We build press brakes and sell them as automated cells. We now need the bending itself tended: a six-axis arm with a suction gripper, on a floor track along the press, that fetches sheets, follows each bend and lays the part down.

1. Volume is 200 a year. This is a premium machine: uptime counts before price.
2. The flange carries 50 kg, gripper and sheet together, at a reach of 2.1 m from the arm's upright axis to the wrist's centre. The load's centre may lie 200 mm ahead of the flange and 100 mm off its axis. The flange must bear 1,000 N.
3. It works two shifts a day, fully loaded.
4. Our die stands about 1 m above the floor. The smallest sheet is 600 x 200 mm.
5. It travels at least 3 m along the press. A loaded 3 m move takes 3 s at most.
6. Stacks may stand anywhere round the arm, with no dead sector. A loaded half turn, arm stretched, takes 2 s at most.
7. It brings a sheet back to the same place within ±0.2 mm.
8. Track and carriage fit a strip of 5.6 x 1.2 m. The whole weighs 2.2 t at most. Customers' floors are up to 10 mm out of level.
9. A fitter (1,000 N) can step on the bed between the rails.
10. The air holds oil mist and scale: IP65.
11. The tool face is ISO 9409-1-100-6-M8. Our cabinet stands at one end of the track and supplies the servo power (400 V three-phase system), 24 V and air at 6 bar.
12. If power or air fails, no axis sinks and no sheet drops. If the controls fail at full speed, the travel and the three main axes are still stopped mechanically.
13. Our fitters re-zero any axis on site with the probe they carry, which screws onto M10x1.

**Design reasoning**

**What the load asks of each joint**

1. **Size the motors for holding, not for moments of peak.** Two shifts at full load mean that continuous torque must carry the stretched arm. I estimate 85 kg for the link arm, 85 kg for the elbow and forearm, and 20 kg for the wrist.
   - A2: 490 N × 2.31 m + 196 × 1.93 + 834 × 0.99 + 834 × 0.42 = 2.7 kNm.
   - A3: 490 × 1.42 + 196 × 1.04 + 834 × 0.10 = 0.98 kNm.
   - A4 and A5: 490 × 0.40 m, plus about 10 Nm for the hand itself, gives 205 Nm.
   - A6: 490 × 0.10 = 49 Nm.

2. **Put the shoulder near the die's height.** Links of 890 and 1,035 mm, a 50 mm elbow offset and a shoulder 175 mm out give 175 + 890 + 1,036 = 2,101 mm. The shoulder stands 340 + 575 = 915 mm above the floor, so working at 1 m costs only about 2 mm of reach.

**Running along the press**

3. **Rack and pinion, not a ball screw.** At 1.5 m/s a screw of 40 mm lead turns at 2,250 rpm; one over 4 m long and 40 mm thick whirls below 700 rpm, even with its ends clamped. A 19 Nm motor, a 7:1 gearbox and a 24-tooth, module 3 pinion give 19 × 7 / 0.036 m = 3.7 kN, of which I count on 3 kN. About 870 kg moves, so it gains 3.4 m/s², and 3 m takes 3/1.5 + 1.5/3.4 = 2.4 s. Two bolts push the gearbox along its slot to set the backlash.

4. **A welded bed with seats ground afterwards.** Two 100 x 160 x 8 hollow sections stand on five sleepers. Pads on top carry size 35 rails 718 mm apart, and six blocks carry a 30 mm plate. Welding distorts the bed, so the seats of rail and rack are ground and drilled after it. Jack screws lift each foot off its floor pad. The anchors are drilled through 36 mm holes in the sleepers once the track is aligned. The treads are 10 mm aluminium plate, because at 5 mm they could sag 23 mm under a fitter. Only their ends, which lie on the sleepers, are milled to 5 mm; this keeps the chain low.

**Turning past a full circle**

5. **A hollow A1 with its motor beside it.** The cables rise through an 82 mm liner in the middle. A 47:117 gear pair and a 35:1 cycloidal reducer give 87:1, so 180°/s needs 2,610 rpm of the motor's 2,800. The loaded, stretched arm and its drive's gears have about 730 kg m², counted at A1. The peak of 3.38 kNm brings them to speed in 0.68 s, and a half turn takes about 1.7 s.

6. **A stop that trails.** A fixed peg as long as the slider's nose (24 mm), met by a 30 mm tooth at 173 mm radius, would block 18° and leave a dead sector. Here the tooth pushes a slider against one of two buffers, at ±185.9°. Each buffer sits in a 24 x 3 mm steel tube that bears the drive (3.38 kNm / 0.173 m = 20 kN) and folds in a crash.

**Keeping weight off the far end**

7. **No balancer at A2.** A balancer would allow a smaller motor but adds a part to maintain. A 22 Nm motor on a 161:1 reducer gives 3.0 kNm after losses against the 2.7 needed. A3 gets 9.5 Nm × 141, or 1.14 kNm after losses, against 0.98.

8. **Iron up to the elbow, aluminium beyond it.** Base, column and link arm are ductile iron. From the elbow on the castings are A356, because iron weighs 2.6 times as much and A2 has only 0.3 kNm to spare. The forearm is a 152 mm tube with a 7 mm wall. The flange's 1,000 N, acting at the load's centre 1.05 m from the tube's root, gives about 10 MPa there, so stiffness governs.

9. **Wrist motors behind the elbow.** Two of them out at the wrist would raise A3's load to 1.06 of its 1.14 kNm, and thicken the hand near the die. Instead three 2.8 Nm motors drive nested shafts of 33, 20 and 10 mm by belts. A belt pulls 2.8 Nm / 23.9 mm = 117 N and may pull 270. Mitre gears and two more belts lead A5 and A6 through the wrist's single cheek. The 100:1 reducers give 220 Nm against 205; A6 gives 120 against 49. The price is many small shafts, seals and bearings.

**Holding the sheet, feeding the arm**

10. **Eight 76 mm cups on two ejectors.** They cover 556 x 176 mm. At 0.6 bar of vacuum they hold 8 × 4,536 mm² × 0.06 MPa = 2.2 kN. Non-return valves keep the vacuum without air, and only a blow-off signal releases the sheet. The cups are ribbed, because an oily sheet held upright hangs on friction alone. Each row of four has its own ejector, so one row can hold a narrow sheet.

11. **One chain for eleven lines.** Each line has its own lane. The thickest, 12 mm, bends on 96 mm, eight times its diameter. Under A1 the bundles lie in a loose turn, so the twist spreads over 880 mm or more. Two conduits lead on from the column: one runs inside the link arm, the other is clamped outside it.

12. **Seven identical zeroing gauges.** Each has an M10x1 thread and a sprung pin that finds a notch on the next link.

**How the pieces are made at 200 a year**

- Base, column, link arm, forearm, housings and connector boxes: sand-cast, then milled. Patterns are affordable at this volume; die-casting tools for pieces this large are not. They get 1.5° of draft and 3 mm of stock on machined faces.
- Beams, rail pads and ledge: sawn S355. Sleepers, gussets and end plates: laser-cut. Carriage: plasma-cut and milled on both faces. Treads: cut from aluminium plate, then milled at both ends.
- Rack: 42CrMo4, teeth hardened and ground. A1 gear pair: finish-hobbed from tempered steel and nitrided, which leaves the teeth true.
- Wrist shafts: turned and ground. Most are also hobbed or broached, and the six that run in seals have hardened lands.
- Panels and brackets: laser-cut sheet steel, bent where needed.
- Three covers: moulded PC-ABS. Their deep screw wells need both faces formed. The moulds are costly for 200 a year.
- Bought: motors, reducers, track gearbox and pinion, rails, chain, absorbers, ejectors, cups and connectors.

**Order of assembly**

1. Weld, grind and drill the bed; level and anchor it; fit treads, chain, racks and rails.
2. Fit the carriage and its drive; set the backlash.
3. On a stand open from below, join column, A1 reducer, stop and base; add the sleeve and liner.
4. Fit the A1 motor, the A2 drive and the link arm.
5. Build elbow and forearm with the A3 and A4 reducers, and hang them on.
6. Fit the wrist housing, then slide the motor plate with its shafts in from behind, and fit the A3 motor.
7. Fit the cheek's gears and belts, the hand and the gripper.
8. Lay the harnesses through the column's open window, then close clamps, plates and covers.
9. Set the arm on the carriage's two pins, bolt it down, connect it, fill the oil and zero the axes.

For service, the main motors come off from outside, oil rooms have fill and drain plugs, and a folded stop tube is changed with its keeper off.

**Check against the brief**

| Need | Verdict |
|---|---|
| 200 a year, premium price | not costed |
| 50 kg at 2.1 m | reach met: 2,101 mm. A2, A3 and A6 carry the load by the sums above. A4 and A5 aren't proved: their 205 of 220 Nm rests on estimates of the hand's weight and the drive's losses. Before release the hand must be weighed and the losses measured |
| 1,000 N at the flange | forearm about 10 MPa; the whole wrist to be tested |
| Two shifts | continuous torque suffices to hold the load at A2, A3 and A6, and at A4 and A5 if those estimates prove right; how often A1 may turn at full pace, and life, to be tested |
| Die at 1 m; smallest sheet | height met: shoulder at 915 mm. On the smallest sheet all eight cups cover 556 x 176 mm and leave only 12 mm for a flange along each long edge. For a wider flange one row of cups holds it along the far edge, which leaves 200 − 76 = 124 mm for flange and die. Wider flanges on both long edges are missed: the cell needs a rest where the sheet is gripped anew for the other edge. Its place, its height and what keeps the sheet from shifting on it must be worked out |
| Travel; 3 m in 3 s | met: 3.5 m; 2.4 s by calculation |
| Full circle; half turn in 2 s | met: 370°; about 1.7 s by calculation |
| ±0.2 mm | to be tested; no joint has a sensor at its output |
| Floor strip | met: 5.07 x 1.03 m over the absorbers |
| 2.2 t | met: estimated at 1,670 kg; a fuller count may reach 1,870 |
| Floor 10 mm out | met: the feet rise from 7.5 to 17.5 mm above their pads, with 24 mm of hold-down thread left |
| Fitter on the bed | met by calculation: a 5 mm tread would see about 83 MPa at mid-span and could sag 23 mm if its ends turn freely; at 10 mm this falls to 83 / 4 = 21 MPa and 23 / 8 = 2.9 mm |
| IP65 | to be tested |
| Tool face, supplies, probe | met: six M8 on a 100 mm circle round a 63 mm pilot; 400 V, 24 V and air come from the cabinet through the chain; all seven gauges have M10x1 |
| No axis sinks | met: brakes hold 36 Nm × 161 = 5.8 kNm at A2 against 2.7, 2.3 at A3 against 0.98, 0.45 at A4 and A5 against 0.21, and 0.36 at A6 against 0.05 |
| No sheet drops | to be tested: holding time without air, and heavy oily sheets held upright, where friction leaves little reserve. The cups are a ribbed kind for oily sheet; holding twice 490 N upright takes friction of 0.98 / 2.2 = 0.45, to be proved |
| Runaway, track | the absorbers suffice by calculation: 1.0 kJ of motion and 0.35 kJ of drive, against 1.8 kJ. The end plates, which take the blow above the beams, are to be tested |
| Runaway, A1 | missed if the motor still pushes: the arm and its gears bring about 3.6 kJ and the motor up to 1.0 more, but a tube takes about 70 kN × 49 mm = 3.4 kJ. With the torque off, slider friction must take the rest; to be tested. The tube's wall must be thickened until it takes 4.6 kJ, at 4.6 kJ / 49 mm = 94 kN or more, and tooth, screws, slider and base checked for that. A thicker wall folds less far, so a crush test must prove the tube |
| Runaway, A2 | missed at full speed: 1.9 kJ over an 18 mm pad means over 100 kN. The pads catch slow overruns only. A2 and A3 need crush tubes instead; their force and stroke must be worked out with motor and weight pushing, and lugs, tongues and stop bar checked for that force. The tubes may cost some travel |
| Runaway, A3 | missed at full speed: about 0.7 kJ of motion and up to 0.3 from the motor, on the same kind of pad, mean over 50 kN |

The model that follows doesn't have the stronger A1 stop, the crush tubes of A2 and A3 or the rest for narrow sheets. We can't release it before these are worked out and added.

design.py (build123d, millimetres) builds the pieces and their assembly, and ends with product, the parts list, where each made piece names the folder of its shop programs. Its other words: bodies: what moves as one, the first standing still; joins: how the copies of a body hold; joints: a tree, each at 0 in the pose drawn; stops: copies that meet at the end of a range; couples: gears, screws, belts and cables; followers: pushed along until they touch; springs: their two ends; order: each copy with the way it comes from, and how far; show: about six seconds of the product at work; stands: false if it is held, hung or bolted down; mounted: what a wall, door or bench holds; pushed: stays until it is moved on; yearly: how many are made in a year; spec: the ratings, loads, sizes and flows of such a product; drives: what moves each axis; tools: tool points with their payload; harnesses: wires and cables with their ends, holds and runs, cut to length; tolerances: datums, sizes and fits that matter, by piece. Part 1 of 6:

FILE: design.py
"""Six-axis press brake tending arm, 50 kg at 2.1 m, on a floor track, with a suction gripper."""

import functools
import math
from bisect import bisect
from itertools import accumulate
from typing import NamedTuple

from build123d import *


PX, NX, PY, NY, PZ, NZ = (1, 0, 0), (-1, 0, 0), (0, 1, 0), (0, -1, 0), (0, 0, 1), (0, 0, -1)
MIDDLE = [(0, 0)]


def polar(r, angle, centre=(0, 0)):
    return (centre[0] + r * math.cos(math.radians(angle)), centre[1] + r * math.sin(math.radians(angle)))


def ring(r, count, first=0, centre=(0, 0)):
    return [polar(r, first + 360 * k / count, centre) for k in range(count)]


def three_groups(r, count, step, first):
    """The screws of a cycloidal carrier, which stand between its three crankshafts."""
    return [polar(r, first + 120 * g + step * (k - (count - 1) / 2)) for g in range(3) for k in range(count)]


def corners(w, h, centre=(0, 0)):
    return [(centre[0] + i * w / 2, centre[1] + j * h / 2) for i, j in ((-1, -1), (1, -1), (1, 1), (-1, 1))]


def about(centre, points):
    return [(centre[0] + u, centre[1] + v) for u, v in points]


def on_x(x, points=MIDDLE):
    return [(x, y, z) for y, z in points]


def on_y(y, points=MIDDLE):
    return [(x, y, z) for x, z in points]


def on_z(z, points=MIDDLE):
    return [(x, y, z) for x, y in points]


# ---------------------------------------------------------------- Axes
DECK = 340  # floor to the base's face
SHOULDER = (175, 575)  # A2: out from A1, above the base's face
LINK = 890  # A2 to A3
ELBOW = (0, -50)  # A3, from the forearm's axis
FOREARM = 1035  # A3 to the wrist's centre
HAND = 185  # wrist's centre to the flange's face
POSE = {"A1": -70, "A2": -50, "A3": 81, "A4": -2, "A5": -74, "A6": -11}
RANGE = {"A1": (-185, 185), "A2": (-175, 60), "A3": (-120, 165), "A4": (-180, 180), "A5": (-125, 125), "A6": (-350, 350)}
STROKE = (-400, 3100)
ZERO = {"A1": 125, "A2": -90, "A3": 110}  # where their gauges stand over the notches; the other axes' do so at 0

# ---------------------------------------------------------------- Shop standards
PITCH = {3: 0.5, 4: 0.7, 5: 0.8, 6: 1, 8: 1.25, 10: 1.5, 12: 1.75, 16: 2, 20: 2.5}
CLEAR = {3: 3.4, 4: 4.5, 5: 5.5, 6: 6.6, 8: 9, 10: 11, 12: 13.5, 16: 17.5, 20: 22}
KEY = {12: (4, 1.5), 16: (5, 2), 20: (6, 1.5), 24: (8, 3), 28: (8, 3), 32: (10, 3)}  # DIN 6885, its low form on 20: width, and height over the shaft
CIRCLIP = {12: (11.5, 1.1, 1, 16), 20: (19, 1.3, 1.2, 25)}  # DIN 471: the groove's diameter and width, the ring's thickness and outside
PORT_THREADS = {10: (1, 8), 16: (1.5, 10)}  # DIN 906 plugs: pitch and length
DRILL_POINT, JIG_POINT = 140, 118  # of carbide drills, and of the drill jig's
CHAMFER, RING_LEAD = 90, 60  # the cone at the mouth of a fit, and of a bore that an O-ring is pushed into
DRAFT = 1.5
PIN_OVERSIZE = 0.02  # of a diamond pin's p6 shank, in its H7 hole
EDGE_BREAK = 0.3  # on the cut edges of plates; it isn't drawn
STOCK, GATE_STUB = 3, 6.5  # on the machined faces of castings, and on the one that is gated
PLAY, PILOT_EASE = 0.04, 0.1  # off the diameter of a pilot, and onto a seat that is too wide for the boring head
TIGHT, GROMMET_TIGHT, PLUG_TIGHT = 0.03, 0.5, 1.4  # press fits of ground hubs, grommets and rubber plugs
RING_TIGHT = 0.009  # a k5 to m5 seat for a pressed inner ring
BOND = 0.03  # the play of a ring or gear that slides on by hand, and the gap for retaining compound
GASKET, GASKET_GAP = 1, 0.8  # flat rubber, free and squeezed
FACE_RING, FACE_GROOVE, RING_GROOVE = (140, 3), (4, 2.3), (2.7, 1.55)  # an O-ring on a face; width and depth of its groove, and of one for a 2 mm cord
BACKLASH = 0.04  # off each tooth, in modules
COVER_WALL, COVER_FILLET = 3.5, 2  # the fillet lies in the inside corners
GROMMET_HOLE, CABLE_GRIP = 32, 0.4  # a seal's hole is so much narrower than its cable
GAUGE_THREAD, GAUGE_HEAD, GAUGE_REACH, GAUGE_WELL = 10, 12, 17, 18  # a zeroing gauge: its lengths, from its seat to the notched face, and the hole that takes socket spanner and probe
GAUGE_HEXAGON, PROBE_THREAD = (11, 1.2, 5), (10, 1, 7)  # across flats, from, to; the probe screws onto M10x1, from here up, and seats on the hexagon
LOCK_WASHER, EARTH_LUG = 0.8, 1.5  # thicknesses on the earth stud


# ---------------------------------------------------------------- Bought drives
class Servo(NamedTuple):
    flange: float
    body: float
    length: float
    lip: float  # the flange's thickness
    pilot: float
    circle: float
    screw: int
    shaft: float
    reach: float  # the shaft's length

    def holes(self, centre=(0, 0)):
        return ring(self.circle / 2, 4, 45, centre)


class Reducer(NamedTuple):
    """Along z from the face that the case bears on; the output looks to +z."""

    flange: float
    lip: float
    pilot: float
    back: float
    barrel: float  # where the case ends
    output: float
    face: float  # where the output ends
    hub: float  # the input's diameter
    case_holes: list
    case_screw: int
    output_holes: list
    output_screw: int
    notches: tuple = ()  # for zeroing, in the end of the case


class Conduit(NamedTuple):
    bore: float
    d: float
    ears: float  # the radius of its flange's two screws


TOOL_CONDUIT, ARM_CONDUIT, FLANGE_HIGH, CLAMP_RISE = Conduit(39, 51.5, 46), Conduit(26, 34.5, 31), 30, 36
TURN_MOTOR = Servo(150, 146, 250, 16, 130, 165, 10, 28, 58)  # A1 and track
SHOULDER_MOTOR = Servo(180, 168, 230, 18, 130, 215, 12, 32, 58)
MOTOR_SEAL = (SHOULDER_MOTOR.shaft + 4, 52, 7)  # shaft, seat, width: this motor's nose lies under A2's oil
ELBOW_MOTOR = Servo(126, 112, 180, 14, 110, 145, 8, 24, 50)
WRIST_MOTOR = Servo(80, 80, 130, 8, 70, 90, 5, 16, 50)
A2_GAUGE, A3_GAUGE = (127, 10), (86, 180)  # radius and angle on the link arm
A1_GEAR = Reducer(360, 25, 310, 60, 62, 270, 70, 130, ring(168, 16, 11.25), 10, three_groups(108, 5, 18, 90), 12)
A2_GEAR = Reducer(326, 25, 276, 60, 47, 236, 55, 50, ring(150, 24, 3.75), 10, three_groups(100, 8, 12.5, 0), 10, [polar(A2_GAUGE[0], A2_GAUGE[1] - ZERO["A2"])])
A3_GEAR = Reducer(236, 22, 192, 14, 52, 160, 60, 40, ring(107, 18, 15), 8, three_groups(67, 6, 16, 60), 8, [polar(A3_GAUGE[0], A3_GAUGE[1] + ZERO["A3"])])
WRIST_GEAR = Reducer(142, 24, 112, 16, 30, 100, 35, 44, ring(64, 12, 15), 6, ring(42, 12), 6)  # A4 and A5
HAND_GEAR = Reducer(116, 17, 86, 15, 25, 78, 30, 26, ring(51, 8, 22.5), 5, ring(24, 8, 22.5), 6)
WRIST_INPUT = (-4, 28)  # where the hollow input of the A4 and A5 reducers begins and ends
SPLINE = (1.25, 17)  # module and teeth of the A2 and A3 drive shafts

# ---------------------------------------------------------------- Track
TRACK_LENGTH, TRACK_MIDDLE = 4800, 1350
BEAM_X, BEAM_W, BEAM_H, BEAM_WALL = 350, 100, 160, 8
SLEEPER, SLEEPER_Z, SLEEPER_PITCH = (1030, 200, 25), 47.5, 960
SLEEPER_YS = [TRACK_MIDDLE + k * SLEEPER_PITCH for k in range(-2, 3)]
BED_Z = SLEEPER_Z + SLEEPER[2]
PAD_Z, PAD_W, PAD_H, GRINDING = BED_Z + BEAM_H, 99, 29.5, 0.5
RAIL_X, RAIL_Z, RAIL_W, RAIL_H, RAIL_PITCH = 359, PAD_Z + PAD_H, 34, 29, 80  # size 35 profile rail
RAIL_LENGTH, RAIL_HOLES = TRACK_LENGTH - 10, [(0, (k + 0.5) * RAIL_PITCH) for k in range(-30, 30)]
BLOCK_H, BLOCK_HOLES = 48, corners(82, 62)
BLOCKS = [(side * RAIL_X, y) for side in (-1, 1) for y in (-520, 0, 520)]
BLOCK_SCREW_POINTS = [p for at in BLOCKS for p in about(at, BLOCK_HOLES)]
CARRIAGE, SPARE_THREADS = (870, 1170, 30), [(-324, 90), (-245, 185), (226, -460)]
TRACK_GAUGE, GAUGE_HOLDER, HOLDER_BOLTS = (-392, 342), (25, 60, 45), [(0, -20), (0, 20)]
FOOT_X, FLOOR_PAD, PAD_INSET, ANCHOR_TOP = 462, (100, 200, 40), 8, 64
JACK_SCREWS, FLOOR_ANCHORS = [(0, -45), (0, 45)], [(-37, -59), (-37, 59)]  # from the hold-down bolt
ANCHOR_WAY, HOLD_DOWN_HOLE = 36, 24  # in the sleeper: drill, washer and socket spanner reach each anchor once the track is aligned
GUSSET, GUSSET_Y = (112, 130, 10), 88
TREAD, TREAD_X, TREAD_HOLES = (548, SLEEPER_PITCH - 4, 5), -17, corners(490, SLEEPER_PITCH - 80)
TREAD_BELLY = (SLEEPER_PITCH - SLEEPER[1] - 10, 5)  # between the sleepers the plate is thicker: over this length, and by so much downward
END_PLATE, END_BUFFERS = (800, 380, 25), [(-60, 252), (60, 252)]
ABSORBER_D, ABSORBER_STROKE, ABSORBER_FLANGE, ABSORBER_HOLES = 45, 50, 12, corners(50, 50)
BED_EARTH = (150, 50)
RACK_MODULE, RACK_TEETH, RACK_SIDE, TRACK_TEETH = 3, 104, 30, 24
RACK_LENGTH, RACK_GAP = RACK_TEETH * RACK_MODULE * math.pi, 0.6
RACK_X, RACK_Z = BEAM_X - PAD_W / 2, RAIL_Z - RACK_SIDE  # its back and its underside
RACK_HOLES = [(-11, k * 220) for k in range(-2, 3)]
TRACK_DRIVE = (RACK_X - RACK_SIDE + RACK_MODULE - RACK_MODULE * TRACK_TEETH / 2, 320)
RACK_YS = [(k - 1.5) * RACK_LENGTH for k in range(4)]
LEDGE, LEDGE_Y = (40, 3920, 19.5), TRACK_DRIVE[1] + 143 * RACK_MODULE * math.pi
LEDGE_X = BEAM_X - BEAM_W / 2 - LEDGE[0] / 2
GEARBOX_FLANGE, GEARBOX_LIP, GEARBOX_PILOT, GEARBOX_HOLES = (204, 150), 20, 130, corners(176, 90)
MESH_SHIFT, PUSH_BLOCK, PUSH_AT = 1.5, (20, 110, 20), (TRACK_DRIVE[0] - 116, TRACK_DRIVE[1])  # two bolts push the gearbox along its slot to set the backlash
PUSH_BOLTS, PUSH_SCREWS = [(-42, 11), (42, 11)], [(0, -18), (0, 18)]
BRUSH_D = 24
LUBRICATOR = (RACK_X - RACK_SIDE - BRUSH_D / 2, TRACK_DRIVE[1] + 110)
PINION_HOLES, FIXTURE_HOLES = ring(20, 6), corners(280, 380)
CABLE_CLIPS, CLIP_REACH, CLIP_D = [(374, -340), (374, 110)], 18, 23
# The energy chain carries each line in a lane of its own, on its neutral line, bent on 7.5 diameters of the thickest or more
CHAIN_LINES = {"earth": 7.3, "A4": 8.1, "A3": 11.3, "A2": 11.9, "A5": 8.1, "A1": 12, "A6": 8.1, "air": 8, "bus": 6.1, "data": 5.7, "track": 12}  # diameters
CHAIN_OUTSIDE, CHAIN_INSIDE, CHAIN_PITCH, CHAIN_RADIUS, CHAIN_LINKS, SEPARATOR = (151, 28), (137, 21), 40, 96, 65, 1.5
LANE_PLAY = (CHAIN_INSIDE[0] + SEPARATOR - sum(CHAIN_LINES.values())) / len(CHAIN_LINES) - SEPARATOR
LANES = {line: far - (CHAIN_INSIDE[0] + d + LANE_PLAY) / 2 - SEPARATOR
         for (line, d), far in zip(CHAIN_LINES.items(), accumulate(d + LANE_PLAY + SEPARATOR for d in CHAIN_LINES.values()))}
CHAIN_X, WAY_W, WAY_WALL, WAY_SCREWS = -45, 159, 1.5, corners(182, 80)  # four threads on each sleeper
WAY_LUG_X, WAY_LUG_Y = WAY_SCREWS[2]
WAY_Z = BED_Z + TREAD[2]
CHAIN_Z = WAY_Z + WAY_WALL + CHAIN_OUTSIDE[1] / 2  # the lower run's neutral line
TRAY_Z = WAY_Z + 2 * CHAIN_RADIUS
END_LINK, END_LINK_SCREWS, END_LINK_LUG = (16, 48), 32, 6  # behind the chain's last pivot: its cable clamp's two faces, and its screws
CHAIN_ENDS = {"fixed": (TRACK_MIDDLE - WAY_LUG_Y + END_LINK_SCREWS, CHAIN_Z), "moving": (-390, CHAIN_Z + 2 * CHAIN_RADIUS)}  # the pivots
CABLE_WAYS = {  # height, from, to, and each pair of lugs by its sleeper and side; the upper run glides in the tray, and beyond it spans 1.2 m at most
    "Cable duct": (31, TRACK_MIDDLE - TRACK_LENGTH / 2 + 1, CHAIN_ENDS["fixed"][0] - END_LINK[1] - 1, [(0, 1), (1, 1)]),
    "Chain trough": (22, CHAIN_ENDS["fixed"][0] + 20, 3260, [(2, 1), (3, 1), (4, -1)]),
    "Glide tray": (22, -860, 1410, [(0, 1), (1, 1), (2, 1)])}
ENTRY_FRAME, ENTRY_SCREWS, ENTRY_WINDOW, ENTRY_ROW, ENTRY_SEAL = (196, 44, 17), [(-88, 0), (88, 0)], (156, 32), -7, 8  # its seals' row and length
RISER_Y, RISER_RADIUS = CHAIN_ENDS["moving"][0] - END_LINK[1], DECK + ENTRY_FRAME[2] - ENTRY_SEAL - CHAIN_ENDS["moving"][1]  # the lines turn up into the carriage
DECK_ENTRY, BED_ENTRY = (CHAIN_X, RISER_Y - RISER_RADIUS - ENTRY_ROW), (-CHAIN_X, CHAIN_Z - BED_Z - ENTRY_ROW)  # in the carriage and in the end plate

# ---------------------------------------------------------------- Base
BASE_RADIUS, BASE_FOOT, BASE_TOP, BASE_ROOF = 240, 30, 140, 112
BASE_FIXTURE = on_z(BASE_TOP + 3 + STOCK, ring(129, 4, 45)), on_z(BASE_FOOT + 2, corners(446, 180))
BASE_BOLTS, BASE_PINS, BASE_PIN_DEPTH = corners(400, 300), [(-168, -182), (180, 190)], 16
BOX_BACK, BOX_FRONT, BOX_W, BOX_H, BOX_Z, BOX_WALL = -196, -310, 306, 218, 122, 6
BOX_SCREWS, BOX_WINDOW = corners(190, 76, (0, 76)), (156, 84, 68)
PANEL_T = 3
BOX_SEAT, BULKHEAD_HOLES = BOX_BACK + PANEL_T, [(x, 66) for x in (-46, 0, 46)]
PANEL_SCREWS = [(x, BOX_Z + z) for x, zs in ((-143, (-99, 0, 99)), (-10, (-99, 99))) for z in zs]
BOX_COVER, BOX_COVER_AT, BOX_COVER_SCREWS = (228, 92), (0, -246, BOX_Z + BOX_H / 2), corners(208, 68)
MOTOR_SOCKET, EARTH_STUD, VENT, AIR_INLET, BUS_INLET, BLANK = (-62, 96), (-110, 110), (-122, 154), (40, 50), (80, 50), (32, 100)
EARTH_STUDS = about(EARTH_STUD, [(0, 0), (-18, 8)])  # the second is for bonding the cell's equipment
SOCKET_HIGH, PLUG_HIGH, GLAND_SEAL, DATA_HIGH = 29, 82, 81, (24, 70)
GLAND_HOLES = {axis: polar(12 if k % 2 else 10.3, 90 + 60 * k) for k, axis in enumerate(("A2", "A4", "A3", "A5", "A1", "A6"))}  # in the motor plug's M40 gland
RDC_BOX, RDC_AT, RDC_NECK = (86, 146, 146), (236, -237, 78), (-250, 112)
DATA_SOCKET, PROBE_SOCKETS = (284, 104), [(266, 62), (292, 36)]
RDC_BOARD, RDC_BOARD_AT, RDC_BOARD_HOLES = (118, 76, 1.6), (RDC_AT[1], 63), corners(106, 66)
RESOLVER_PLUGS = {axis: f"J{k}" for k, axis in enumerate([*POSE, "track"], 1)}
DATA_NETS, PROBE_NETS = ["+24V", "GND", "DATA_A", "DATA_B"], ["+3V3", "PROBE", "GND"]
SLEEVE_D, SLEEVE_BORE, SLEEVE_TOP, SLEEVE_HOLES, LINER_HOLES = 100, 92, 342, ring(62, 4, 45), ring(62, 4)
# A1's trailing stop: a tooth under the reducer's flange pushes a slider against one of two buffers, at 185.9 degrees each way. Each buffer sits in a steel tube
SLIDER, SLIDER_BACK, SLIDER_NOSE, SLIDER_TRAVEL, SLOT_Y, SLOT_TOP = (50, 32, 22), 35, (24, 25, 50), 46, 178, 130
CRUSH_TUBE, CRUSH_STUD, BUFFER_HEAD = (24, 18, 78), 15, 4  # outside, bore and length
CRUSH_SEAT = (SLIDER_TRAVEL + SLIDER[0] / 2 + BUFFER_HEAD + CRUSH_TUBE[2], SLOT_Y + (SLIDER_NOSE[1] - SLIDER[1]) / 2, 129)
KEEPER, KEEPER_Y, KEEPER_SCREWS = (194, 20, 10), 197.5, [(x, 3.5) for x in (-86, -64, -42, -20, 20, 42, 64, 86)]
DOG_T, DOG_SCREWS, DOG_TOOTH, DOG_RADIUS = 15, A1_GEAR.case_holes[6:10], (32, 30, 25), 173

# ---------------------------------------------------------------- Column
COLUMN_Z, SKIRT_RADIUS = BASE_TOP + A1_GEAR.face, 200
# This pair runs in oil at up to 16 m/s, with 0.8 kN and 370 MPa on its flanks at the peak. It is finish-hobbed to grade 6 from tempered steel and nitrided,
# which leaves the teeth true, in place of being quenched and ground
A1_MODULE, A1_WHEEL, A1_PINION, A1_FACE = 2.5, 117, 47, 24
A1_DRIVE, A1_SEAT = (-A1_MODULE * (A1_WHEEL + A1_PINION) / 2, 0), 410
A1_HUB_Z, A1_HUB_HOLES = 289, ring(72, 8)
COLUMN_NEAR, COLUMN_FAR, A2_SEAT, A2_MOTOR_SEAT = -62, 75, -45, 320
UPRIGHT = [(-98, 312, 14), (172, 312, 14), (*SHOULDER, 176), (130, 450, 212)]
PLATE_Y, PLATE_T = COLUMN_NEAR - 2, 5
PLATE_SCREWS = [(-82, 354), (-30, 354), (34, 354), (100, 354), (100, 404), (50, 446), (14, 480), (-54, 480)]
TOOL_OUTLET, ARM_OUTLET, MOTOR_OUTLET = (-26, 432), (44, 394), (-30, 450)
JACKETS = {"A1 power": 11.5, "A2 power": 13.7, "A3 power": 9.5, **dict.fromkeys(("A1 resolver", "A2 resolver", "A3 resolver"), 6)}  # of the cables outside the castings
SHOULDER_SEAL = {"A1 power": (-8, 2), "A2 power": (7, 2), "A1 resolver": (-5, -9), "A2 resolver": (3, -10)}  # their holes in the grommets
ELBOW_SEAL = {"A3 power": (-5, 7), "A3 resolver": (-6, -8)}
COLUMN_WINDOW = [(-58, 376, 12), (78, 376, 12), (76, 394, 12), (-2, 458, 12), (-42, 458, 12)]
FORK_BOSSES = [(-75, 274), (75, 274)]
COLUMN_FIXTURE = on_y(COLUMN_FAR, [(-56, 378), (74, 378), (-52, 414), (8, 378)]), on_z(299, [(-91, 192), (-91, -192), (91, -192)])
A2_STOPS, A2_STOP_RADIUS, A2_STOP_LEAD, A2_STOP_HIGH = (193, -78), 202, 16, 131  # each lug is turned by the lead, and lies flat on a buffer at +61.8 and -176.8 degrees of A2
A1_FILLER, A2_FILLER = (A1_DRIVE[0] - 8, -82, 368), (SHOULDER[0], 112, SHOULDER[1] + 138)
STOP_PLUG, A1_GAUGE = on_y(2 - A2_STOP_HIGH, [polar(A2_STOP_RADIUS - 10, A2_STOPS[0], SHOULDER)]), (-123, -178, 258)
GAUGE_POST = polar(math.hypot(*A1_GAUGE[:2]), math.degrees(math.atan2(A1_GAUGE[1], A1_GAUGE[0])) + 90 + ZERO["A1"])

# ---------------------------------------------------------------- Link arm
LINK_WALL, LINK_A2, LINK_A3 = 13, A2_SEAT - A2_GEAR.face, -160
LINK_FLOORS, LINK_MOUTHS = (-140, -192), [[(0, 0, 116), (104, 0, 46)], [(LINK, 0, 78), (LINK - 84, 0, 34)]]
LINK_ROWS = [  # x, y from and to, z from and to, fullness
    (-138, -198, -110, -138, 138, 7), (20, -205, -111, -137, 137, 7), (75, -234, -118, -129, 129, 6.5), (140, -266, -138, -114, 114, 6),
    (220, -284, -160, -103, 103, 5.5), (340, -290, -174, -97, 97, 5.5), (500, -290, -178, -91, 91, 5.5), (680, -288, -175, -82, 82, 5.5),
    (780, -280, -170, -83, 83, 6), (875, -249, -166, -92, 92, 7), (LINK + 93, -244, -166, -93, 93, 7)]
LINK_CLAMPS, LINK_PAD_Y = (205, 668), -294
LINK_DRAINS = [(143, -134, 0), (LINK - 99, -166, -21)]
LINK_BOSSES, SPARE_BOSSES, LINK_THREAD = [(452, 50), (452, -50)], [(337, 50), (337, -50)], (168, -271, 8)
LINK_SPOTS = [(122, -249, 68), (790, -270, 53)]
# A2 and A3 each stop on a tongue that is cast on the link arm, with a buffer on both flanks; the buffers' screws lie beside the blow and carry none of it
BUFFER_PLATE, BUFFER_PAD, BUFFER_HOLES = (88, 38, 3), (52, 38, 18), [(-36, -9), (36, 9)]
TONGUES = {"A2": (194, -136, 38), "A3": (LINK - 146, -170, 20)}  # x, the y at which its buffers begin, and its thickness
BUFFER_W = TONGUES["A3"][2] + 2 * (BUFFER_PLATE[2] + BUFFER_PAD[2])
INNER_PAD_Y = -270

# ---------------------------------------------------------------- Arm
ARM_HALF, ARM_WALL, ARM_END, SEAM_X, SEAM_ANGLE = 100, 8, 350, -197, 25
SLANT = -math.tan(math.radians(SEAM_ANGLE))
ARM_ROWS = [  # x, z from and to, y from and to, fullness, slant
    (SEAM_X, -193, 58, -99, 99, 4.4, SLANT), (-130, -191, 74, -99, 99, 4.2, SLANT / 2), (-55, -188, 83, -99, 99, 4, 0), (20, -180, 86, -98, 98, 3.6, 0),
    (110, -146, 85, -92, 92, 3, 0), (200, -103, 81, -84, 84, 2.4, 0), (280, -83, 78, -79, 79, 2.1, 0), (ARM_END + 7, -77, 77, -77, 77, 2, 0)]
A3_SEAT = LINK_A3 + A3_GEAR.face
COVER_SCREWS = [(-46, 46), (-98, -42), (-98, -108), (-76, -172), (72, -172), (46, 46)]
ARM_INLET, ARM_INLET_Y = (215, -6), -88
ELBOW_OUTLET, ELBOW_OUTLET_Y, GUARD_BAR, TIE_POST = (98, -50), 95, (130, 32), (-16, 21)
ARM_POCKET, SHAFT_SEAL_Y = (-142, -3), -75
ARM_FIXTURE = on_y(98, [ARM_POCKET]) + on_y(83, [ARM_INLET])  # plugged holes in the far wall
STOP_BAR, STOP_BAR_RADIUS, STOP_BAR_TURN, STOP_MITRE = (30, 60), 135, 21, 35.5  # its ends meet the buffer at +165.5 and -123.5 degrees of A3
STOP_SCREWS, STOP_PINS = [(0, -42), (0, 42)], [(0, -18), (0, 18)]
ARM_POSTS, POST_Z, SHELF_Z = [(x, y) for x in (-62, 190) for y in (-40, 40)], 88, 112
SHELF, SHELF_AT = (412, 295, 8), (46, 62)
JUNCTION_BOX, JUNCTION_AT = (78, 156, 46), (-118, 38)
VALVES, VALVES_AT = (116, 70, 44), (48, -10)
JUNCTION_PORTS, VALVE_PORTS = [(55, 23), (17, 23), (36, 23)], [(-9, 14), (9, 14)]
CONDUIT_END, CONDUIT_TURN = (335, 135), 125
STRAP_X, STRAP_EYE, STRAP_TURN = 690, 88, -60
REAR_COVER_DEPTH, SWING_COVER_DEPTH, BELT_COVER_DEPTH = 73, 90, 22
MOTOR_PLATE_X, MOTOR_PLATE_T = -68, 10
MOTOR_SHIFT = 0.8  # a wrist motor slides so far each way to tension its belt
WRIST_MOTORS = {"A4": (5, -135), "A5": (47, -52), "A6": (-36, -45)}
BELT_X = {"A4": -15, "A5": -33, "A6": -51}
MOTOR_PLATE_SCREWS, BRIDGE_POSTS, BRIDGE_X, BRIDGE_T = [(-64, 22), (64, 22), (-60, -128), (64, -122)], [(-36, 20), (36, 20)], -3, 12
BRIDGE_POST_D = 22  # the posts keep the A4 shaft's bearing square under the pull of two belts
BELT_PITCH, PULLEY_TEETH, PULLEY_W, BELT_W = 5, 30, 16, 15  # HTD 5M; a belt may pull 270 N for good, and the motor's rated torque asks 117
PULLEY_R = PULLEY_TEETH * BELT_PITCH / math.tau - 0.57
GROOVE_DEPTH, GROOVE_ROOT, GROOVE_FLARE, GROOVE_TIP = 2.2, 1.6, 7, 0.5  # the HTD 5M groove: its depth, its root's radius, each flank's angle, and the radius at the rim
PULLEY_RELIEF = 1.2  # the cutter's run-out between teeth and flange
SPLINE_MODULE, SPLINE_RELIEF = 0.5, 8  # the wrist's sliding splines, and the hob's run-out
WRIST_SPLINES = {"A4": (64, 761, 779), "A5": (38, 781, 796), "A6": (16, 783, 795), "hand": (24, 135, 150)}  # teeth, from, to: the long shafts enter one after the other
STEADIES = {"A5": ("6704", [380]), "A6": ("6700", [225, 515])}  # each inner shaft runs in the tube round it, so that none whirls under 6700 rpm
SNAP_RING = {10: (9.5, 0.9, 0.8, 11.4), 20: (19.2, 1.3, 1.2, 22)}  # a ring without lugs on each side of a steady bearing; sizes as for CIRCLIP
TUBE_RADIUS, TUBE_WALL, COLLAR_RADIUS, COLLAR_END, A4_SEAT = 76, 7, 90, 795, 765
TUBE_FLANGE, TUBE_PILOT, TUBE_SCREWS = 20, 124, ring(44, 10, 18)
SPIGOT_END, RIM_GAP = ARM_END + 2.5, 0.3  # the forearm bears on the spigot's end, under its screws
A4_GAUGE = (COLLAR_END - 15, -83.5, -8)

# ---------------------------------------------------------------- Wrist
WRIST_BACK, WRIST_FLANGE, STUB_END = A4_SEAT + WRIST_GEAR.face - FOREARM, 15, -103
NECK = [(90, -195), (86, -165), (74, -140), (61, -124), (43, -109), (22, -97), (0, -94)]
SWING_FACE, A5_SEAT, BELT_FLOOR, BELT_SEAM = 45, 80, 92, 128
BEVEL_MODULE, BEVEL_TEETH, BEVEL_SPIRAL = 2, 24, 35
SHAFT_NOSE, BEVEL_FRONT, BEVEL_KEY, BEVEL_BACK, SHIM = 16.5, 19.5, 27, 36, 1  # from a mitre gear's apex: its shaft's end, its face, its key, and the back of its shims
KEY_LENGTH, KEY_DEPTH = 12, 2.5
CROSS_X, CROSS_BELT_Y = {"A5": -183, "A6": -128}, {"A5": 101, "A6": 122}
# Every shaft that leaves a mitre gears' room runs in a lip seal
CROSS_SEAL, QUILL_SEAL, STUB_SEAL, INPUT_SEAL = (15, 24, 7), (28, 38, 5), (12, 18, 4), (17, 24, 5)  # shaft, seat, width
CROSS_SEAL_Y, SWING_SEAL_Y, QUILL_SEAL_X, INPUT_SEAL_X = BEVEL_BACK + 9, SWING_FACE - CROSS_SEAL[2], WRIST_BACK - 6, 45
LIP_LEAD, QUILL_RING = (0.6, 2), 54  # the cone that a lip goes on over; the bore of the O-ring between the A4 output and the wrist housing
OUTPUT_SCREWS, KEY_WAY_MOUTH = WRIST_GEAR.output_holes[2:11], -114
PLUG_SEAT, OUTPUT_WASHER = 8, (11, 6.4, 1.6)  # the bore that holds each key way's plug; the washer between an output screw and the aluminium
SIDE_BELTS, IDLER_TURN = {"A5": 520, "A6": 410}, {"A5": -18, "A6": 30}  # each belt's length, and how its roller's eccentric is set
IDLER_AT, IDLER_THROW, IDLER_COLLAR = {"A5": (-80, 31.5), "A6": (-84, -36)}, 4.5, (25, 2)  # each roller has a screw of its own
ROLLER, IDLER_KEY, IDLER_SEAT = (20, 47, 18), (5, 5), CROSS_BELT_Y["A5"] - 3  # a 62204 bearing; the size and place of the socket that turns its eccentric
BEARINGS = {"627": (7, 22, 7), "6001": (12, 28, 8), "6201": (12, 32, 10), "6802": (15, 24, 5), "6804": (20, 32, 7), "6900": (10, 22, 6)}
THIN_BEARINGS = {"6700": (10, 15, 4), "6701": (12, 18, 4), "6704": (20, 27, 4), "6906": (30, 47, 9), "3905": (25, 42, 13), "62204": ROLLER}
A5_GAUGE, A6_GAUGE_X = (111, 76, 0), 174
SWING_RADIUS, SWING_SEAM, NOSE_RADIUS, A6_SEAT = 91, -66, 60, 135
SWING_COVER_SCREWS, LID_SCREWS, TORQUE_ARM_SCREWS = [polar(81, a) for a in (30, 120, 150, 210, 240, 330)], ring(64, 4, 45), [(127, 0), (113, 0)]
GAUGE_ARM, GAUGE_ARM_X, GAUGE_ARM_PINS, GAUGE_ARM_PIN_DEPTH = (76, 25, 12), 144, [(120, -7), (120, 7)], 8
FLANGE_D, FLANGE_PILOT, FLANGE_HOLES, FLANGE_PIN, FLANGE_PIN_DEPTH = 125, 63, ring(50, 6), [(0, 50)], 10  # ISO 9409-1-100-6-M8

# ---------------------------------------------------------------- Gripper, along z from the flange's face
ADAPTER_T, UNION_H, UNION_HOLES = 14, 44, ring(22, 4, 45)
STEM, SPINE, CROSS_BAR = (60, 60, 90), (510, 40, 20), (25, 130, 8)
STEM_Z = ADAPTER_T + UNION_H
SPINE_Z = STEM_Z + STEM[2]
BAR_Z = SPINE_Z + SPINE[2]
BAR_XS, CUP_Y, CUP_D, CUP_LIP = (-240, -80, 80, 240), 50, 76, 206
CUP_HIGH = CUP_LIP - BAR_Z - CROSS_BAR[2] - 8
CUP_PORT, PORTS = CUP_LIP - CUP_HIGH - 42, [(15, STEM[1] / 2 + 9, STEM_Z + z) for z in (18, 50)]  # an ejector's ports for the outer and the inner cups
SHEET = (610, 200, 1.5, 25)  # length, width, thickness, flange


# ================================================================ Modelling helpers
def aim(at=(0, 0, 0), z=PZ, x=None):
    """The plane through at whose normal is z."""
    return Plane(origin=at, z_dir=z, x_dir=x or (PY if abs(tuple(z)[0]) > 0.999 else Vector(PX) - Vector(z) * tuple(z)[0]))


def polygon(points):
    return Face(Wire.make_polygon([(u, v, 0) for u, v in points]))


def wrap(circles):
    """The outline that a band takes counter-clockwise round circles (x, y, r); it passes inside those with r < 0, hollow."""
    normals = []
    for (x0, y0, r0), (x1, y1, r1) in zip(circles, circles[1:] + circles[:1]):
        normals.append(math.degrees(math.atan2(y1 - y0, x1 - x0) - math.acos((r0 - r1) / math.hypot(x1 - x0, y1 - y0))))
    edges = []
    for k, (*centre, r) in enumerate(circles):
        a, b, (*beyond, s) = normals[k - 1], normals[k], circles[(k + 1) % len(circles)]
        sweep_angle = (b - a) % 360 if r > 0 else -((a - b) % 360)
        edges.append(Edge.make_three_point_arc(*(polar(r, a + sweep_angle * f, centre) for f in (0, 0.5, 1))))
        edges.append(Edge.make_line(polar(r, b, centre), polar(s, b, beyond)))
    return Face(Wire(edges))


def oblong(w, h, r=0, centre=(0, 0)):
    return wrap([(*p, r) for p in corners(w - 2 * r, h - 2 * r, centre)]) if r else polygon(corners(w, h, centre))


def disc(d, centre=(0, 0)):
    return Face(Wire.make_circle(d / 2, Plane(origin=centre)))


def prism(outline, start, end, plane=Plane.XY):
    return Solid.extrude(plane.offset(start) * outline, plane.z_dir * (end - start))


def pad(outline, start, end, plane=Plane.XY, mode=Mode.ADD):
    """Extrudes the outline between two heights over the plane."""
    extrude(plane.offset(start) * outline, end - start, dir=plane.z_dir, mode=mode)


def pocket(outline, start, end, plane=Plane.XY):
    pad(outline, start, end, plane, Mode.SUBTRACT)


def half_section(profile, plane):
    """Points (r, z) or (r, z, corner radius), as a face beside the plane's normal."""
    face = polygon([p[:2] for p in profile])
    for r, z, radius in (p for p in profile if len(p) > 2):
        face = face.fillet_2d(radius, [face.vertices().sort_by_distance((r, z, 0))[0]])
    return plane.location * (Plane.XZ * face)


def round_body(profile, plane=Plane.XY):
    return Solid.revolve(half_section(profile, plane), 360, Axis(plane.origin, plane.z_dir))


def turn(profile, plane=Plane.XY, mode=Mode.ADD):
    """Revolves the profile about the plane's normal."""
    revolve(half_section(profile, plane), Axis(plane.origin, plane.z_dir), mode=mode)


def bush(d, bore, start, end, edge=0.0):
    """The profile of a plain ring or rod, with its edges broken."""
    r, b = d / 2, bore / 2
    outside = [(r - edge, start), (r, start + edge), (r, end - edge), (r - edge, end)] if edge else [(r, start), (r, end)]
    return outside + ([(b + edge, end), (b, end - edge), (b, start + edge), (b + edge, start)] if edge and bore else [(b, end), (b, start)])


def stepped(start, *steps, inside=(), edge=0.4):
    """The profile of a shaft, from the diameter and the end of each step. inside: its bore's points, from the far end back."""
    points = []
    for d, end in steps:
        points, start = points + [(d / 2, start), (d / 2, end)], end
    (r0, z0), *middle, (r1, z1) = points
    return [(r0 - edge, z0), (r0, z0 + edge), *middle, (r1, z1 - edge), (r1 - edge, z1), *(inside or [(0, z1), (0, z0)])]


def boss(at, out, d, height, edge=2):
    """A round cast boss that ends at at, with draft."""
    return round_body([(0, -height), (d / 2 + height * math.tan(math.radians(2 * DRAFT)), -height), (d / 2, 0, edge), (0, 0)], aim(at, out))


def drafted(outline, plane, down, up, edge=0, draft=DRAFT):
    """A cast block that narrows both ways from the plane, its ends rounded."""
    face, halves = plane * outline, []
    for height, side in ((up, face), (down, -face)):
        if height:
            half = Solid.extrude_taper(side, side.normal_at() * height, draft)
            end = half.faces().sort_by(Axis(plane.origin, side.normal_at()))[-1]
            halves.append(half.fillet(edge, end.edges()) if edge else half)
    return union(*halves)


def ridged(body, x=(-900, 900), y=(-900, 900), parting=Plane.XY):
    """Gives the ends of a body that lies in the parting their draft."""
    return (body & drafted(oblong(x[1] - x[0], y[1] - y[0], centre=(sum(x) / 2, sum(y) / 2)), parting, 300, 300)).solid()


def union(first, *others):
    for other in others:
        first = first.fuse(other)
    return first


def less(first, *others):
    for other in others:
        first = first.cut(other)
    return first


def blend(first, second, radius):
    """Joins two cast bodies, with a fillet where they meet."""
    both = first.fuse(second).solid()
    return both.fillet(radius, new_edges(first, second, combined=both))


def flow_section(x, y0, y1, z0, z1, n, slant, slope=0.0):
    """The outline across X at x. n: 2 an ellipse, 6 nearly square; slant: x per z; slope: draft from z = 0."""
    y, half, edges = (y0 + y1) / 2, (y1 - y0) / 2, []
    for high in (z1, z0):
        lean = min(slope * abs(high), 0.6 * half)
        turns = [k * math.pi / 400 for k in range(401)]
        rise = [abs(math.sin(t)) ** (2 / n) if 0 < k < 400 else 0 for k, t in enumerate(turns)]
        fine = [(y + (half - lean * r) * math.copysign(abs(math.cos(t)) ** (2 / n), math.cos(t)), high * r) for t, r in zip(turns, rise)]
        run = [0, *accumulate(math.dist(a, b) for a, b in zip(fine, fine[1:]))]
        spots = [(bisect(run, s := run[-1] * k / 14) - 1, s) for k in range(1, 14)]
        points = [fine[0], *([a + (b - a) * (s - run[i]) / (run[i + 1] - run[i]) for a, b in zip(fine[i], fine[i + 1])] for i, s in spots), fine[-1]]
        ways = [Vector(slant * way * high, -lean, way * high) * (run[-1] / 14 / math.hypot(lean, high)) for way in (1, -1)]
        edges.append(Edge.make_spline([Vector(x + slant * v, u, v) for u, v in points], ways, parameters=list(range(15)), scale=False))
    return Wire(edges)


def even(rows):
    """Rows at even steps, on curves that pass through the given ones and never overshoot them."""
    steps = [math.hypot(b[0] - a[0], max(abs(v - u) for u, v in zip(a[1:5], b[1:5]))) for a, b in zip(rows, rows[1:])]
    rates = [[(v - u) / h for u, v in zip(a, b)] for a, b, h in zip(rows, rows[1:], steps)]
    slopes = [rates[0], *([2 * p * q / (p + q) if p * q > 0 else 0 for p, q in zip(a, b)] for a, b in zip(rates, rates[1:])), rates[-1]]
    out, count = [], min(max(round(sum(steps) / 25), 14), 44)
    for i in range(count):
        s, k = i * sum(steps) / (count - 1), 0
        while k < len(steps) - 1 and s > steps[k]:
            s, k = s - steps[k], k + 1
        t, h = s / steps[k], steps[k]
        out.append([(1 + 2 * t) * (1 - t) ** 2 * a + t * (1 - t) ** 2 * h * p + t * t * (3 - 2 * t) * b + t * t * (t - 1) * h * q
                    for a, b, p, q in zip(rows[k], rows[k + 1], slopes[k], slopes[k + 1])])
    return out


def barrel(row, depth):
    """Rows that close an end as a barrel about Y."""
    x, y0, y1, z0, z1, *rest = row
    return [(x + depth * (1 - math.sqrt(1 - f * f)), y0, y1, z0 * f, z1 * f, *rest) for f in (0.12, 0.2, 0.3, 0.4, 0.5, 0.6, 0.7, 0.8, 0.87, 0.93, 0.97, 0.99, 1)]


def flow(rows, wall=0, start=0, end=0, at=Plane.XY):
    """A smooth solid along X through rows (x, y0, y1, z0, z1, n, slant), parted at z = 0. start, end: the radius of a barrel there."""
    rows = [(x, y0 + wall, y1 - wall, z0 + wall, z1 - wall, n, slant[0] if slant else 0) for x, y0, y1, z0, z1, n, *slant in rows]
    rows = (barrel(rows[0], start) if start else rows[:1]) + rows[1:-1] + (barrel(rows[-1], -end)[::-1] if end else rows[-1:])
    return Solid.make_loft([at * flow_section(*row, math.tan(math.radians(DRAFT))) for row in even(rows)])


def half_tooth(module, teeth, backlash, r):
    """Half the angle that an involute tooth of 20 degrees fills at the radius r."""
    pitch = module * teeth / 2
    base = pitch * math.cos(math.radians(20))
    involute = lambda at: math.tan(math.acos(min(base / at, 1))) - math.acos(min(base / at, 1))
    return math.degrees((math.pi * module / 2 - backlash) / (2 * pitch) + involute(pitch) - involute(r))


def spline_d(teeth, modules=0.0):
    """A wrist spline's diameter, so many modules over its pitch circle."""
    return SPLINE_MODULE * (teeth + 2 * modules)


def spline_socket(teeth):
    """The corners of the broached hole that a wrist spline slides in."""
    radii = [spline_d(teeth, h) / 2 for h in (-1.05, -0.3, 0.4, 1.2)]
    return [polar(r, 360 * k / teeth + side * half_tooth(SPLINE_MODULE, teeth, -BOND, r)) for k in range(teeth) for side in (-1, 1) for r in radii[::-side]]


def gear_outline(module, teeth, backlash, room=0.0):
    """Involute teeth, the first on +X."""
    pitch = module * teeth / 2
    base, root, tip = pitch * math.cos(math.radians(20)), pitch - 1.25 * module + room, pitch + module + 0.05 + room
    half = functools.partial(half_tooth, module, teeth, backlash)
    edges = []
    for k in range(teeth):
        a, b = 360 * k / teeth, 360 * (k + 1) / teeth
        for side in (-1, 1):
            low = max(root, base)
            edges.append(Edge.make_three_point_arc(*(polar(r, a + side * half(r)) for r in (low, (low + tip) / 2, tip))))
            if low > root:
                edges.append(Edge.make_line(polar(root, a + side * half(root)), polar(low, a + side * half(low))))
        edges.append(Edge.make_three_point_arc(polar(tip, a - half(tip)), polar(tip, a), polar(tip, a + half(tip))))
        edges.append(Edge.make_three_point_arc(polar(root, a + half(root)), polar(root, (a + b) / 2), polar(root, b - half(root))))
    return Face(Wire.combine(edges)[0])


# ================================================================ Machined features
class Cut(NamedTuple):
    """One feature at each of its points; out is the way that the tool comes from."""

    kind: str
    name: str
    points: list
    out: tuple
    d: float
    depth: float  # a hole goes this far in from its point; a seat or flat is cleared this far above it
    cored: float = 0  # the hole that a seat starts from, or a flat's or slot's second size
    lead: float = 0  # the chamfer at the mouth of a fit
    pitch: float = 0
    point: float = DRILL_POINT


def drilled(name, points, out, d, depth, point=DRILL_POINT):
    return Cut("drill", name, points, out, d, depth, point=point)


def tapped(name, points, out, d, depth, pitch=0):
    return Cut("tap", name, points, out, d, depth, pitch=pitch or PITCH[d])


def reamed(name, points, out, d, depth):
    return Cut("ream", name, points, out, d, depth, lead=0.4)


def sunk(name, points, out, d, height):
    return Cut("sink", name, points, out, d, height)


def faced(name, points, out, d, height, cored=0):
    return Cut("seat", name, points, out, d, height, cored)


def bored(name, points, out, d, height, cored=0):
    return Cut("seat", name, points, out, d + PILOT_EASE * (d > 100), height, cored, lead=0.8 if d > 50 else 0.4, point=CHAMFER)


def port(name, centre, r, out, d, depth):
    """The thread of a headless plug, r out from the centre."""
    return Cut("tap", name, [tuple(Vector(centre) + Vector(out) * r)], out, d, depth, pitch=PORT_THREADS[d][0], point=JIG_POINT)


def radial(angle):
    """A way out from an axis along Y."""
    x, z = polar(1, angle)
    return (x, 0, z)


def notch(points, out, point=DRILL_POINT, d=5, depth=0.1):
    """The cone whose lowest point a zeroing gauge's pin finds."""
    return drilled("zeroing notch", points, out, d, depth, point)


def gauge_well(seat, out, depth):
    """A drilled hole on whose cone a gauge's head comes to lie at seat."""
    return drilled("gauge well", [tuple(Vector(seat) + Vector(out) * depth)], out, GAUGE_WELL, depth - (GAUGE_WELL / 2 - 5) / math.tan(math.radians(JIG_POINT / 2)), JIG_POINT)


def ring_groove(name, points, out, bore=FACE_RING[0]):
    return Cut("gland", name, points, out, bore + FACE_RING[1], FACE_GROOVE[1], FACE_GROOVE[0])


def ring_notch(r, start):
    """An O-ring's groove, as points of a turned profile."""
    width, depth = RING_GROOVE
    return [(r, start), (r - depth, start), (r - depth, start + width), (r, start + width)]


def flat(name, points, out, w, h, height=STOCK + 0.5):
    return Cut("flat", name, points, out, w, height, h)


def slot(name, points, out, d, length, height):
    return Cut("slot", name, points, out, d, height, length)


def drill_depth(cut):
    """How far the drill's full diameter goes."""
    return cut.depth + (2.5 * cut.pitch if cut.kind == "tap" else 1 if cut.kind == "ream" else 0)


def drill_size(cut):
    return round(cut.d - cut.pitch + 0.001, 1) if cut.kind == "tap" else round(cut.d - 0.2, 1) if cut.kind == "ream" else cut.d


def cut_body(cut):
    r, depth, lead = cut.d / 2, cut.depth, cut.lead
    if cut.kind == "flat":
        return prism(oblong(cut.d, cut.cored, 10), 0, depth)
    if cut.kind == "slot":
        return prism(wrap([(-cut.cored / 2, 0, r), (cut.cored / 2, 0, r)]), 0, depth)
    if cut.kind == "keyseat":
        return prism(wrap([(0, r - cut.cored / 2, r), (0, cut.cored / 2 - r, r)]), -depth, 0)
    if cut.kind == "spigot":
        return round_body(bush(cut.cored, cut.d, 0, depth))
    if cut.kind == "gland":
        return round_body(bush(cut.d + cut.cored, cut.d - cut.cored, -depth, 0))
    if cut.kind == "back":
        return round_body(bush(cut.d, 0, -depth, 0))
    if cut.kind == "blind":
        return round_body([(0, -0.6), (r - 0.15, -0.6), (r - 0.15, 0), (r, 0), (r, depth), (0, depth)])
    if cut.kind in ("seat", "sink"):
        return round_body([(0, 0), (r, 0), *([(r, depth - lead / math.tan(math.radians(cut.point / 2))), (r + lead, depth)] if lead else [(r, depth)]), (0, depth)])
    core, full = drill_size(cut) / 2, drill_depth(cut)
    mouth = [(r + lead, 0), (r, -lead)] if lead else [(r, 0)]
    step = [(r, -depth), (core, -depth)] if core < r else []
    return round_body([(0, 0), *mouth, *step, (core, -full), (0, -full - core / math.tan(math.radians(cut.point / 2)))])


def machine(cuts):
    """Takes the features off the part, in their order."""
    for cut in cuts:
        tool = cut_body(cut)
        add([aim(point, cut.out).location * tool for point in cut.points], mode=Mode.SUBTRACT, clean=False)


CUTS = {}  # each piece's machined features
PROFILE = {}  # each turned piece's half section
SIDE = Plane.XZ  # a side view: (x, z), with heights along -y
END = Plane.YZ  # an end view: (y, z), with heights along +x

# ================================================================ Castings: each is its outer body less its cored room
def base_bodies():
    foot = drafted(wrap([(-178, -160, 56), (178, -160, 56), (BASE_RADIUS - 160, 0, 160), (178, 160, 56), (0, BASE_RADIUS - 150, 150), (-178, 160, 56),
                         (160 - BASE_RADIUS, 0, 160)]), Plane.XY.offset(-STOCK), 0, BASE_FOOT + STOCK + 2, 4)
    bell = round_body([(0, 10), (212, 10), (210, 34), (166, 76, 40), (160, BASE_TOP + 3 + STOCK, 4), (0, BASE_TOP + 3 + STOCK)])
    tunnel = drafted(oblong(226, 130, 12, (0, BOX_BACK + 57)), Plane.XY.offset(8), 0, 124, 8)
    end, hollow = CRUSH_SEAT[0] + 7, CRUSH_SEAT[0] - 9
    stop_pad = drafted(wrap([(-112, 104, 14), (112, 104, 14), (end, 158, 14), (end, 198, 14), (0, 212, 20), (-end, 198, 14), (-end, 158, 14)]), Plane.XY.offset(8), 0, SLOT_TOP + STOCK - 8, 3)
    anvils = [drafted(oblong(20, 42, 5, (side * (CRUSH_SEAT[0] + 10 - STOCK), CRUSH_SEAT[1] + 2)), Plane.XY.offset(100), 0, BASE_TOP + 4 - 100, 2) for side in (-1, 1)]
    outer = less(union(foot, bell, tunnel, stop_pad, *anvils), prism(polygon([(-260, -10), (BOX_SEAT - 5.5, -10), (BOX_SEAT - 2, 150), (-260, 150)]), -160, 160, END))
    room = union(round_body([(0, -10), (188, -10), (186, 26, 10), (146, 66, 20), (142, BASE_ROOF - STOCK, 8), (47, BASE_ROOF - STOCK), (47, 160), (0, 160)]),
                 prism(oblong(*BOX_WINDOW[:2], 14, (0, BOX_WINDOW[2] - 3)), 100, 215, SIDE),
                 drafted(wrap([(-84, 90, 14), (84, 90, 14), (hollow, 162, 14), (hollow, 180, 14), (-hollow, 180, 14), (-hollow, 162, 14)]), Plane.XY.offset(60), 34, 34, 8))
    return outer, room


CUTS["Base"] = [
    drilled("fixture holes in the roof", BASE_FIXTURE[0], PZ, CLEAR[6], 44),
    drilled("fixture holes in the foot", BASE_FIXTURE[1], PZ, CLEAR[8], 38),
    flat("foot", on_z(0), NZ, 496, 496, GATE_STUB),
    faced("roof", on_z(BASE_ROOF), NZ, 244, STOCK + 0.5, 94),
    Cut("seat", "lead-in for the sleeve's O-ring", on_z(BASE_ROOF + 5), NZ, SLEEVE_D - 0.6, 5, 94, lead=1.5, point=RING_LEAD),
    tapped("cable sleeve screws", on_z(BASE_ROOF, SLEEVE_HOLES), NZ, 5, 10),
    faced("top", on_z(BASE_TOP + 3), PZ, 330, GATE_STUB, 94),
    bored("A1 output pilot", on_z(BASE_TOP), PZ, A1_GEAR.output, 3, 94),
    ring_groove("A1 output seal", on_z(BASE_TOP), PZ),
    bored("cable sleeve seat", on_z(BASE_ROOF - 1), PZ, SLEEVE_D, BASE_TOP - BASE_ROOF + 1, 94),
    drilled("A1 output screws", on_z(BASE_TOP, [(x, -y) for x, y in A1_GEAR.output_holes]), PZ, CLEAR[12], 30),
    flat("stop pad", on_z(SLOT_TOP, [(0, 199)]), PZ, 2 * CRUSH_SEAT[0] - 12, 76, 14),
    slot("stop slider's slot", on_z(SLOT_TOP - SLIDER[2], [(0, SLOT_Y)]), PZ, SLIDER[1], 2 * CRUSH_SEAT[0] - 60, SLIDER[2]),
    flat("room for the crush tubes' folds", on_z(SLOT_TOP - SLIDER[2], [(side * (CRUSH_SEAT[0] - 27), CRUSH_SEAT[1]) for side in (-1, 1)]), PZ, 54, 46, 37),
    *(tapped("crush tube", [(side * (CRUSH_SEAT[0] + 18), *CRUSH_SEAT[1:])], (side, 0, 0), 10, 21) for side in (-1, 1)),
    tapped("keeper screws", on_z(SLOT_TOP, about((0, KEEPER_Y), KEEPER_SCREWS)), PZ, 8, 18),
    tapped("gauge post", on_z(SLOT_TOP, [GAUGE_POST]), PZ, 10, 19),
    sunk("bolt seats", on_z(BASE_FOOT, BASE_BOLTS), PZ, 42, 4),
    drilled("bolt holes", on_z(BASE_FOOT, BASE_BOLTS), PZ, CLEAR[20], BASE_FOOT + 1),
    reamed("locating pins", on_z(0, BASE_PINS), NZ, 12, BASE_FOOT + 3),
    flat("connector box seat", on_y(BOX_SEAT, [(0, 66)]), NY, 320, 170, 30),
    tapped("connector box screws", on_y(BOX_SEAT, BOX_SCREWS), NY, 6, 13),
    port("oil port", (0, 0, 125), 162.6, (*polar(1, -30), 0), 16, 13),  # drains A1
    drilled("oil way", on_z(125, [polar(162, -30)]), (*polar(1, -30), 0), 10, 102, JIG_POINT),
    drilled("oil way", on_z(BASE_TOP, [polar(60, -30)]), PZ, 8, 15, JIG_POINT)]


def column_bodies():
    a2 = aim((SHOULDER[0], 0, SHOULDER[1]), PY)
    top, far = A1_SEAT + STOCK, A2_MOTOR_SEAT + STOCK
    skirt = round_body([(0, COLUMN_Z - 5.9), (160, COLUMN_Z - 5.9), (186, COLUMN_Z - 2, 2), (188, 228, 4), (SKIRT_RADIUS, 236, 4), (SKIRT_RADIUS - 2, 296, 25), (166, 333, 25), (0, 341)])
    upright = drafted(wrap(UPRIGHT), SIDE, COLUMN_FAR, -COLUMN_NEAR, 8)
    horn = round_body([(0, 40), (150, 40), (138, 130, 80), (108, 215, 80), (92, far - 12), (0, far - 12)], a2)
    flange = drafted(oblong(192, 192, 16), a2.offset(far - 22), 0, 22, 2)
    pot = round_body([(0, 264), (74, 272, 14), (76, top - 8), (0, top - 8)], aim((*A1_DRIVE, 0)))
    seat = drafted(oblong(200, 22, 4, (A1_DRIVE[0] + 20, top - 9)), SIDE, 80, 80, 1.5)
    rib = Solid.make_loft([(SIDE.offset(-y) * oblong(w, 520 - z, 6, (150, (520 + z) / 2))).outer_wire() for y, w, z in ((40, 30, 300), (110, 26, 304), (295, 16, 490))], True)
    forks = [drafted(oblong(56, 54, 10, at), SIDE, SKIRT_RADIUS + STOCK, SKIRT_RADIUS + STOCK, 3) for at in FORK_BOSSES]
    stops = [drafted(Pos(polar(A2_STOP_RADIUS, a, SHOULDER)) * Rot(0, 0, a - math.copysign(A2_STOP_LEAD, a)) * oblong(50, 38, 8), SIDE, 0, A2_STOP_HIGH, 3) for a in A2_STOPS]
    lugs = [drafted(oblong(50, 24, 8, (-112, 252)), SIDE, 0, 188, 2), drafted(oblong(60, 22, 6, (190, 254)), SIDE, 0, 85, 2)]
    plate_pad = drafted(wrap([(*PLATE_SCREWS[k], 10) for k in (0, 3, 4, 6, 7)]), SIDE.offset(50), 0, STOCK - PLATE_Y - 50)
    bosses = [boss(Vector(A1_FILLER) - (0, 2, 0), NY, 34, 40), boss((MOTOR_OUTLET[0], COLUMN_FAR + 6, MOTOR_OUTLET[1]), PY, 48, 16)]
    outer = union(blend(blend(upright, horn, 14), skirt, 8), pot, seat, flange, rib, plate_pad, *forks, *stops, *lugs, *bosses)
    gears = union(round_body([(0, 185), (152, 185), (152, 242), (184, 252, 6), (184, 288, 12), (158, 321, 6), (56, 321), (56, 355), (0, 355)]),
                  round_body([(0, 283), (65.5, 283, 3), (65.5, top - 16), (62, top - 12), (62, top + 10), (0, top + 10)], aim((*A1_DRIVE, 0))))
    chamber = wrap([(-74, 362, 14), (196, 362, 14), (216, 396, 12), (*SHOULDER, -168), (-14, 545, 12), (-50, 480, 14)])
    cables = union(prism(chamber, -60, 48, SIDE), prism(wrap(COLUMN_WINDOW), 40, 80, SIDE), prism(disc(GROMMET_HOLE - 6, MOTOR_OUTLET), -95, -50, SIDE))
    shoulder = round_body([(0, -80), (135, -80), (135, 60, 20), (124, 128, 60), (95, 211, 60), (80, far - 30, 8), (62, far - 26), (62, far + 10), (0, far + 10)], a2)
    return outer, union(gears, cables), shoulder
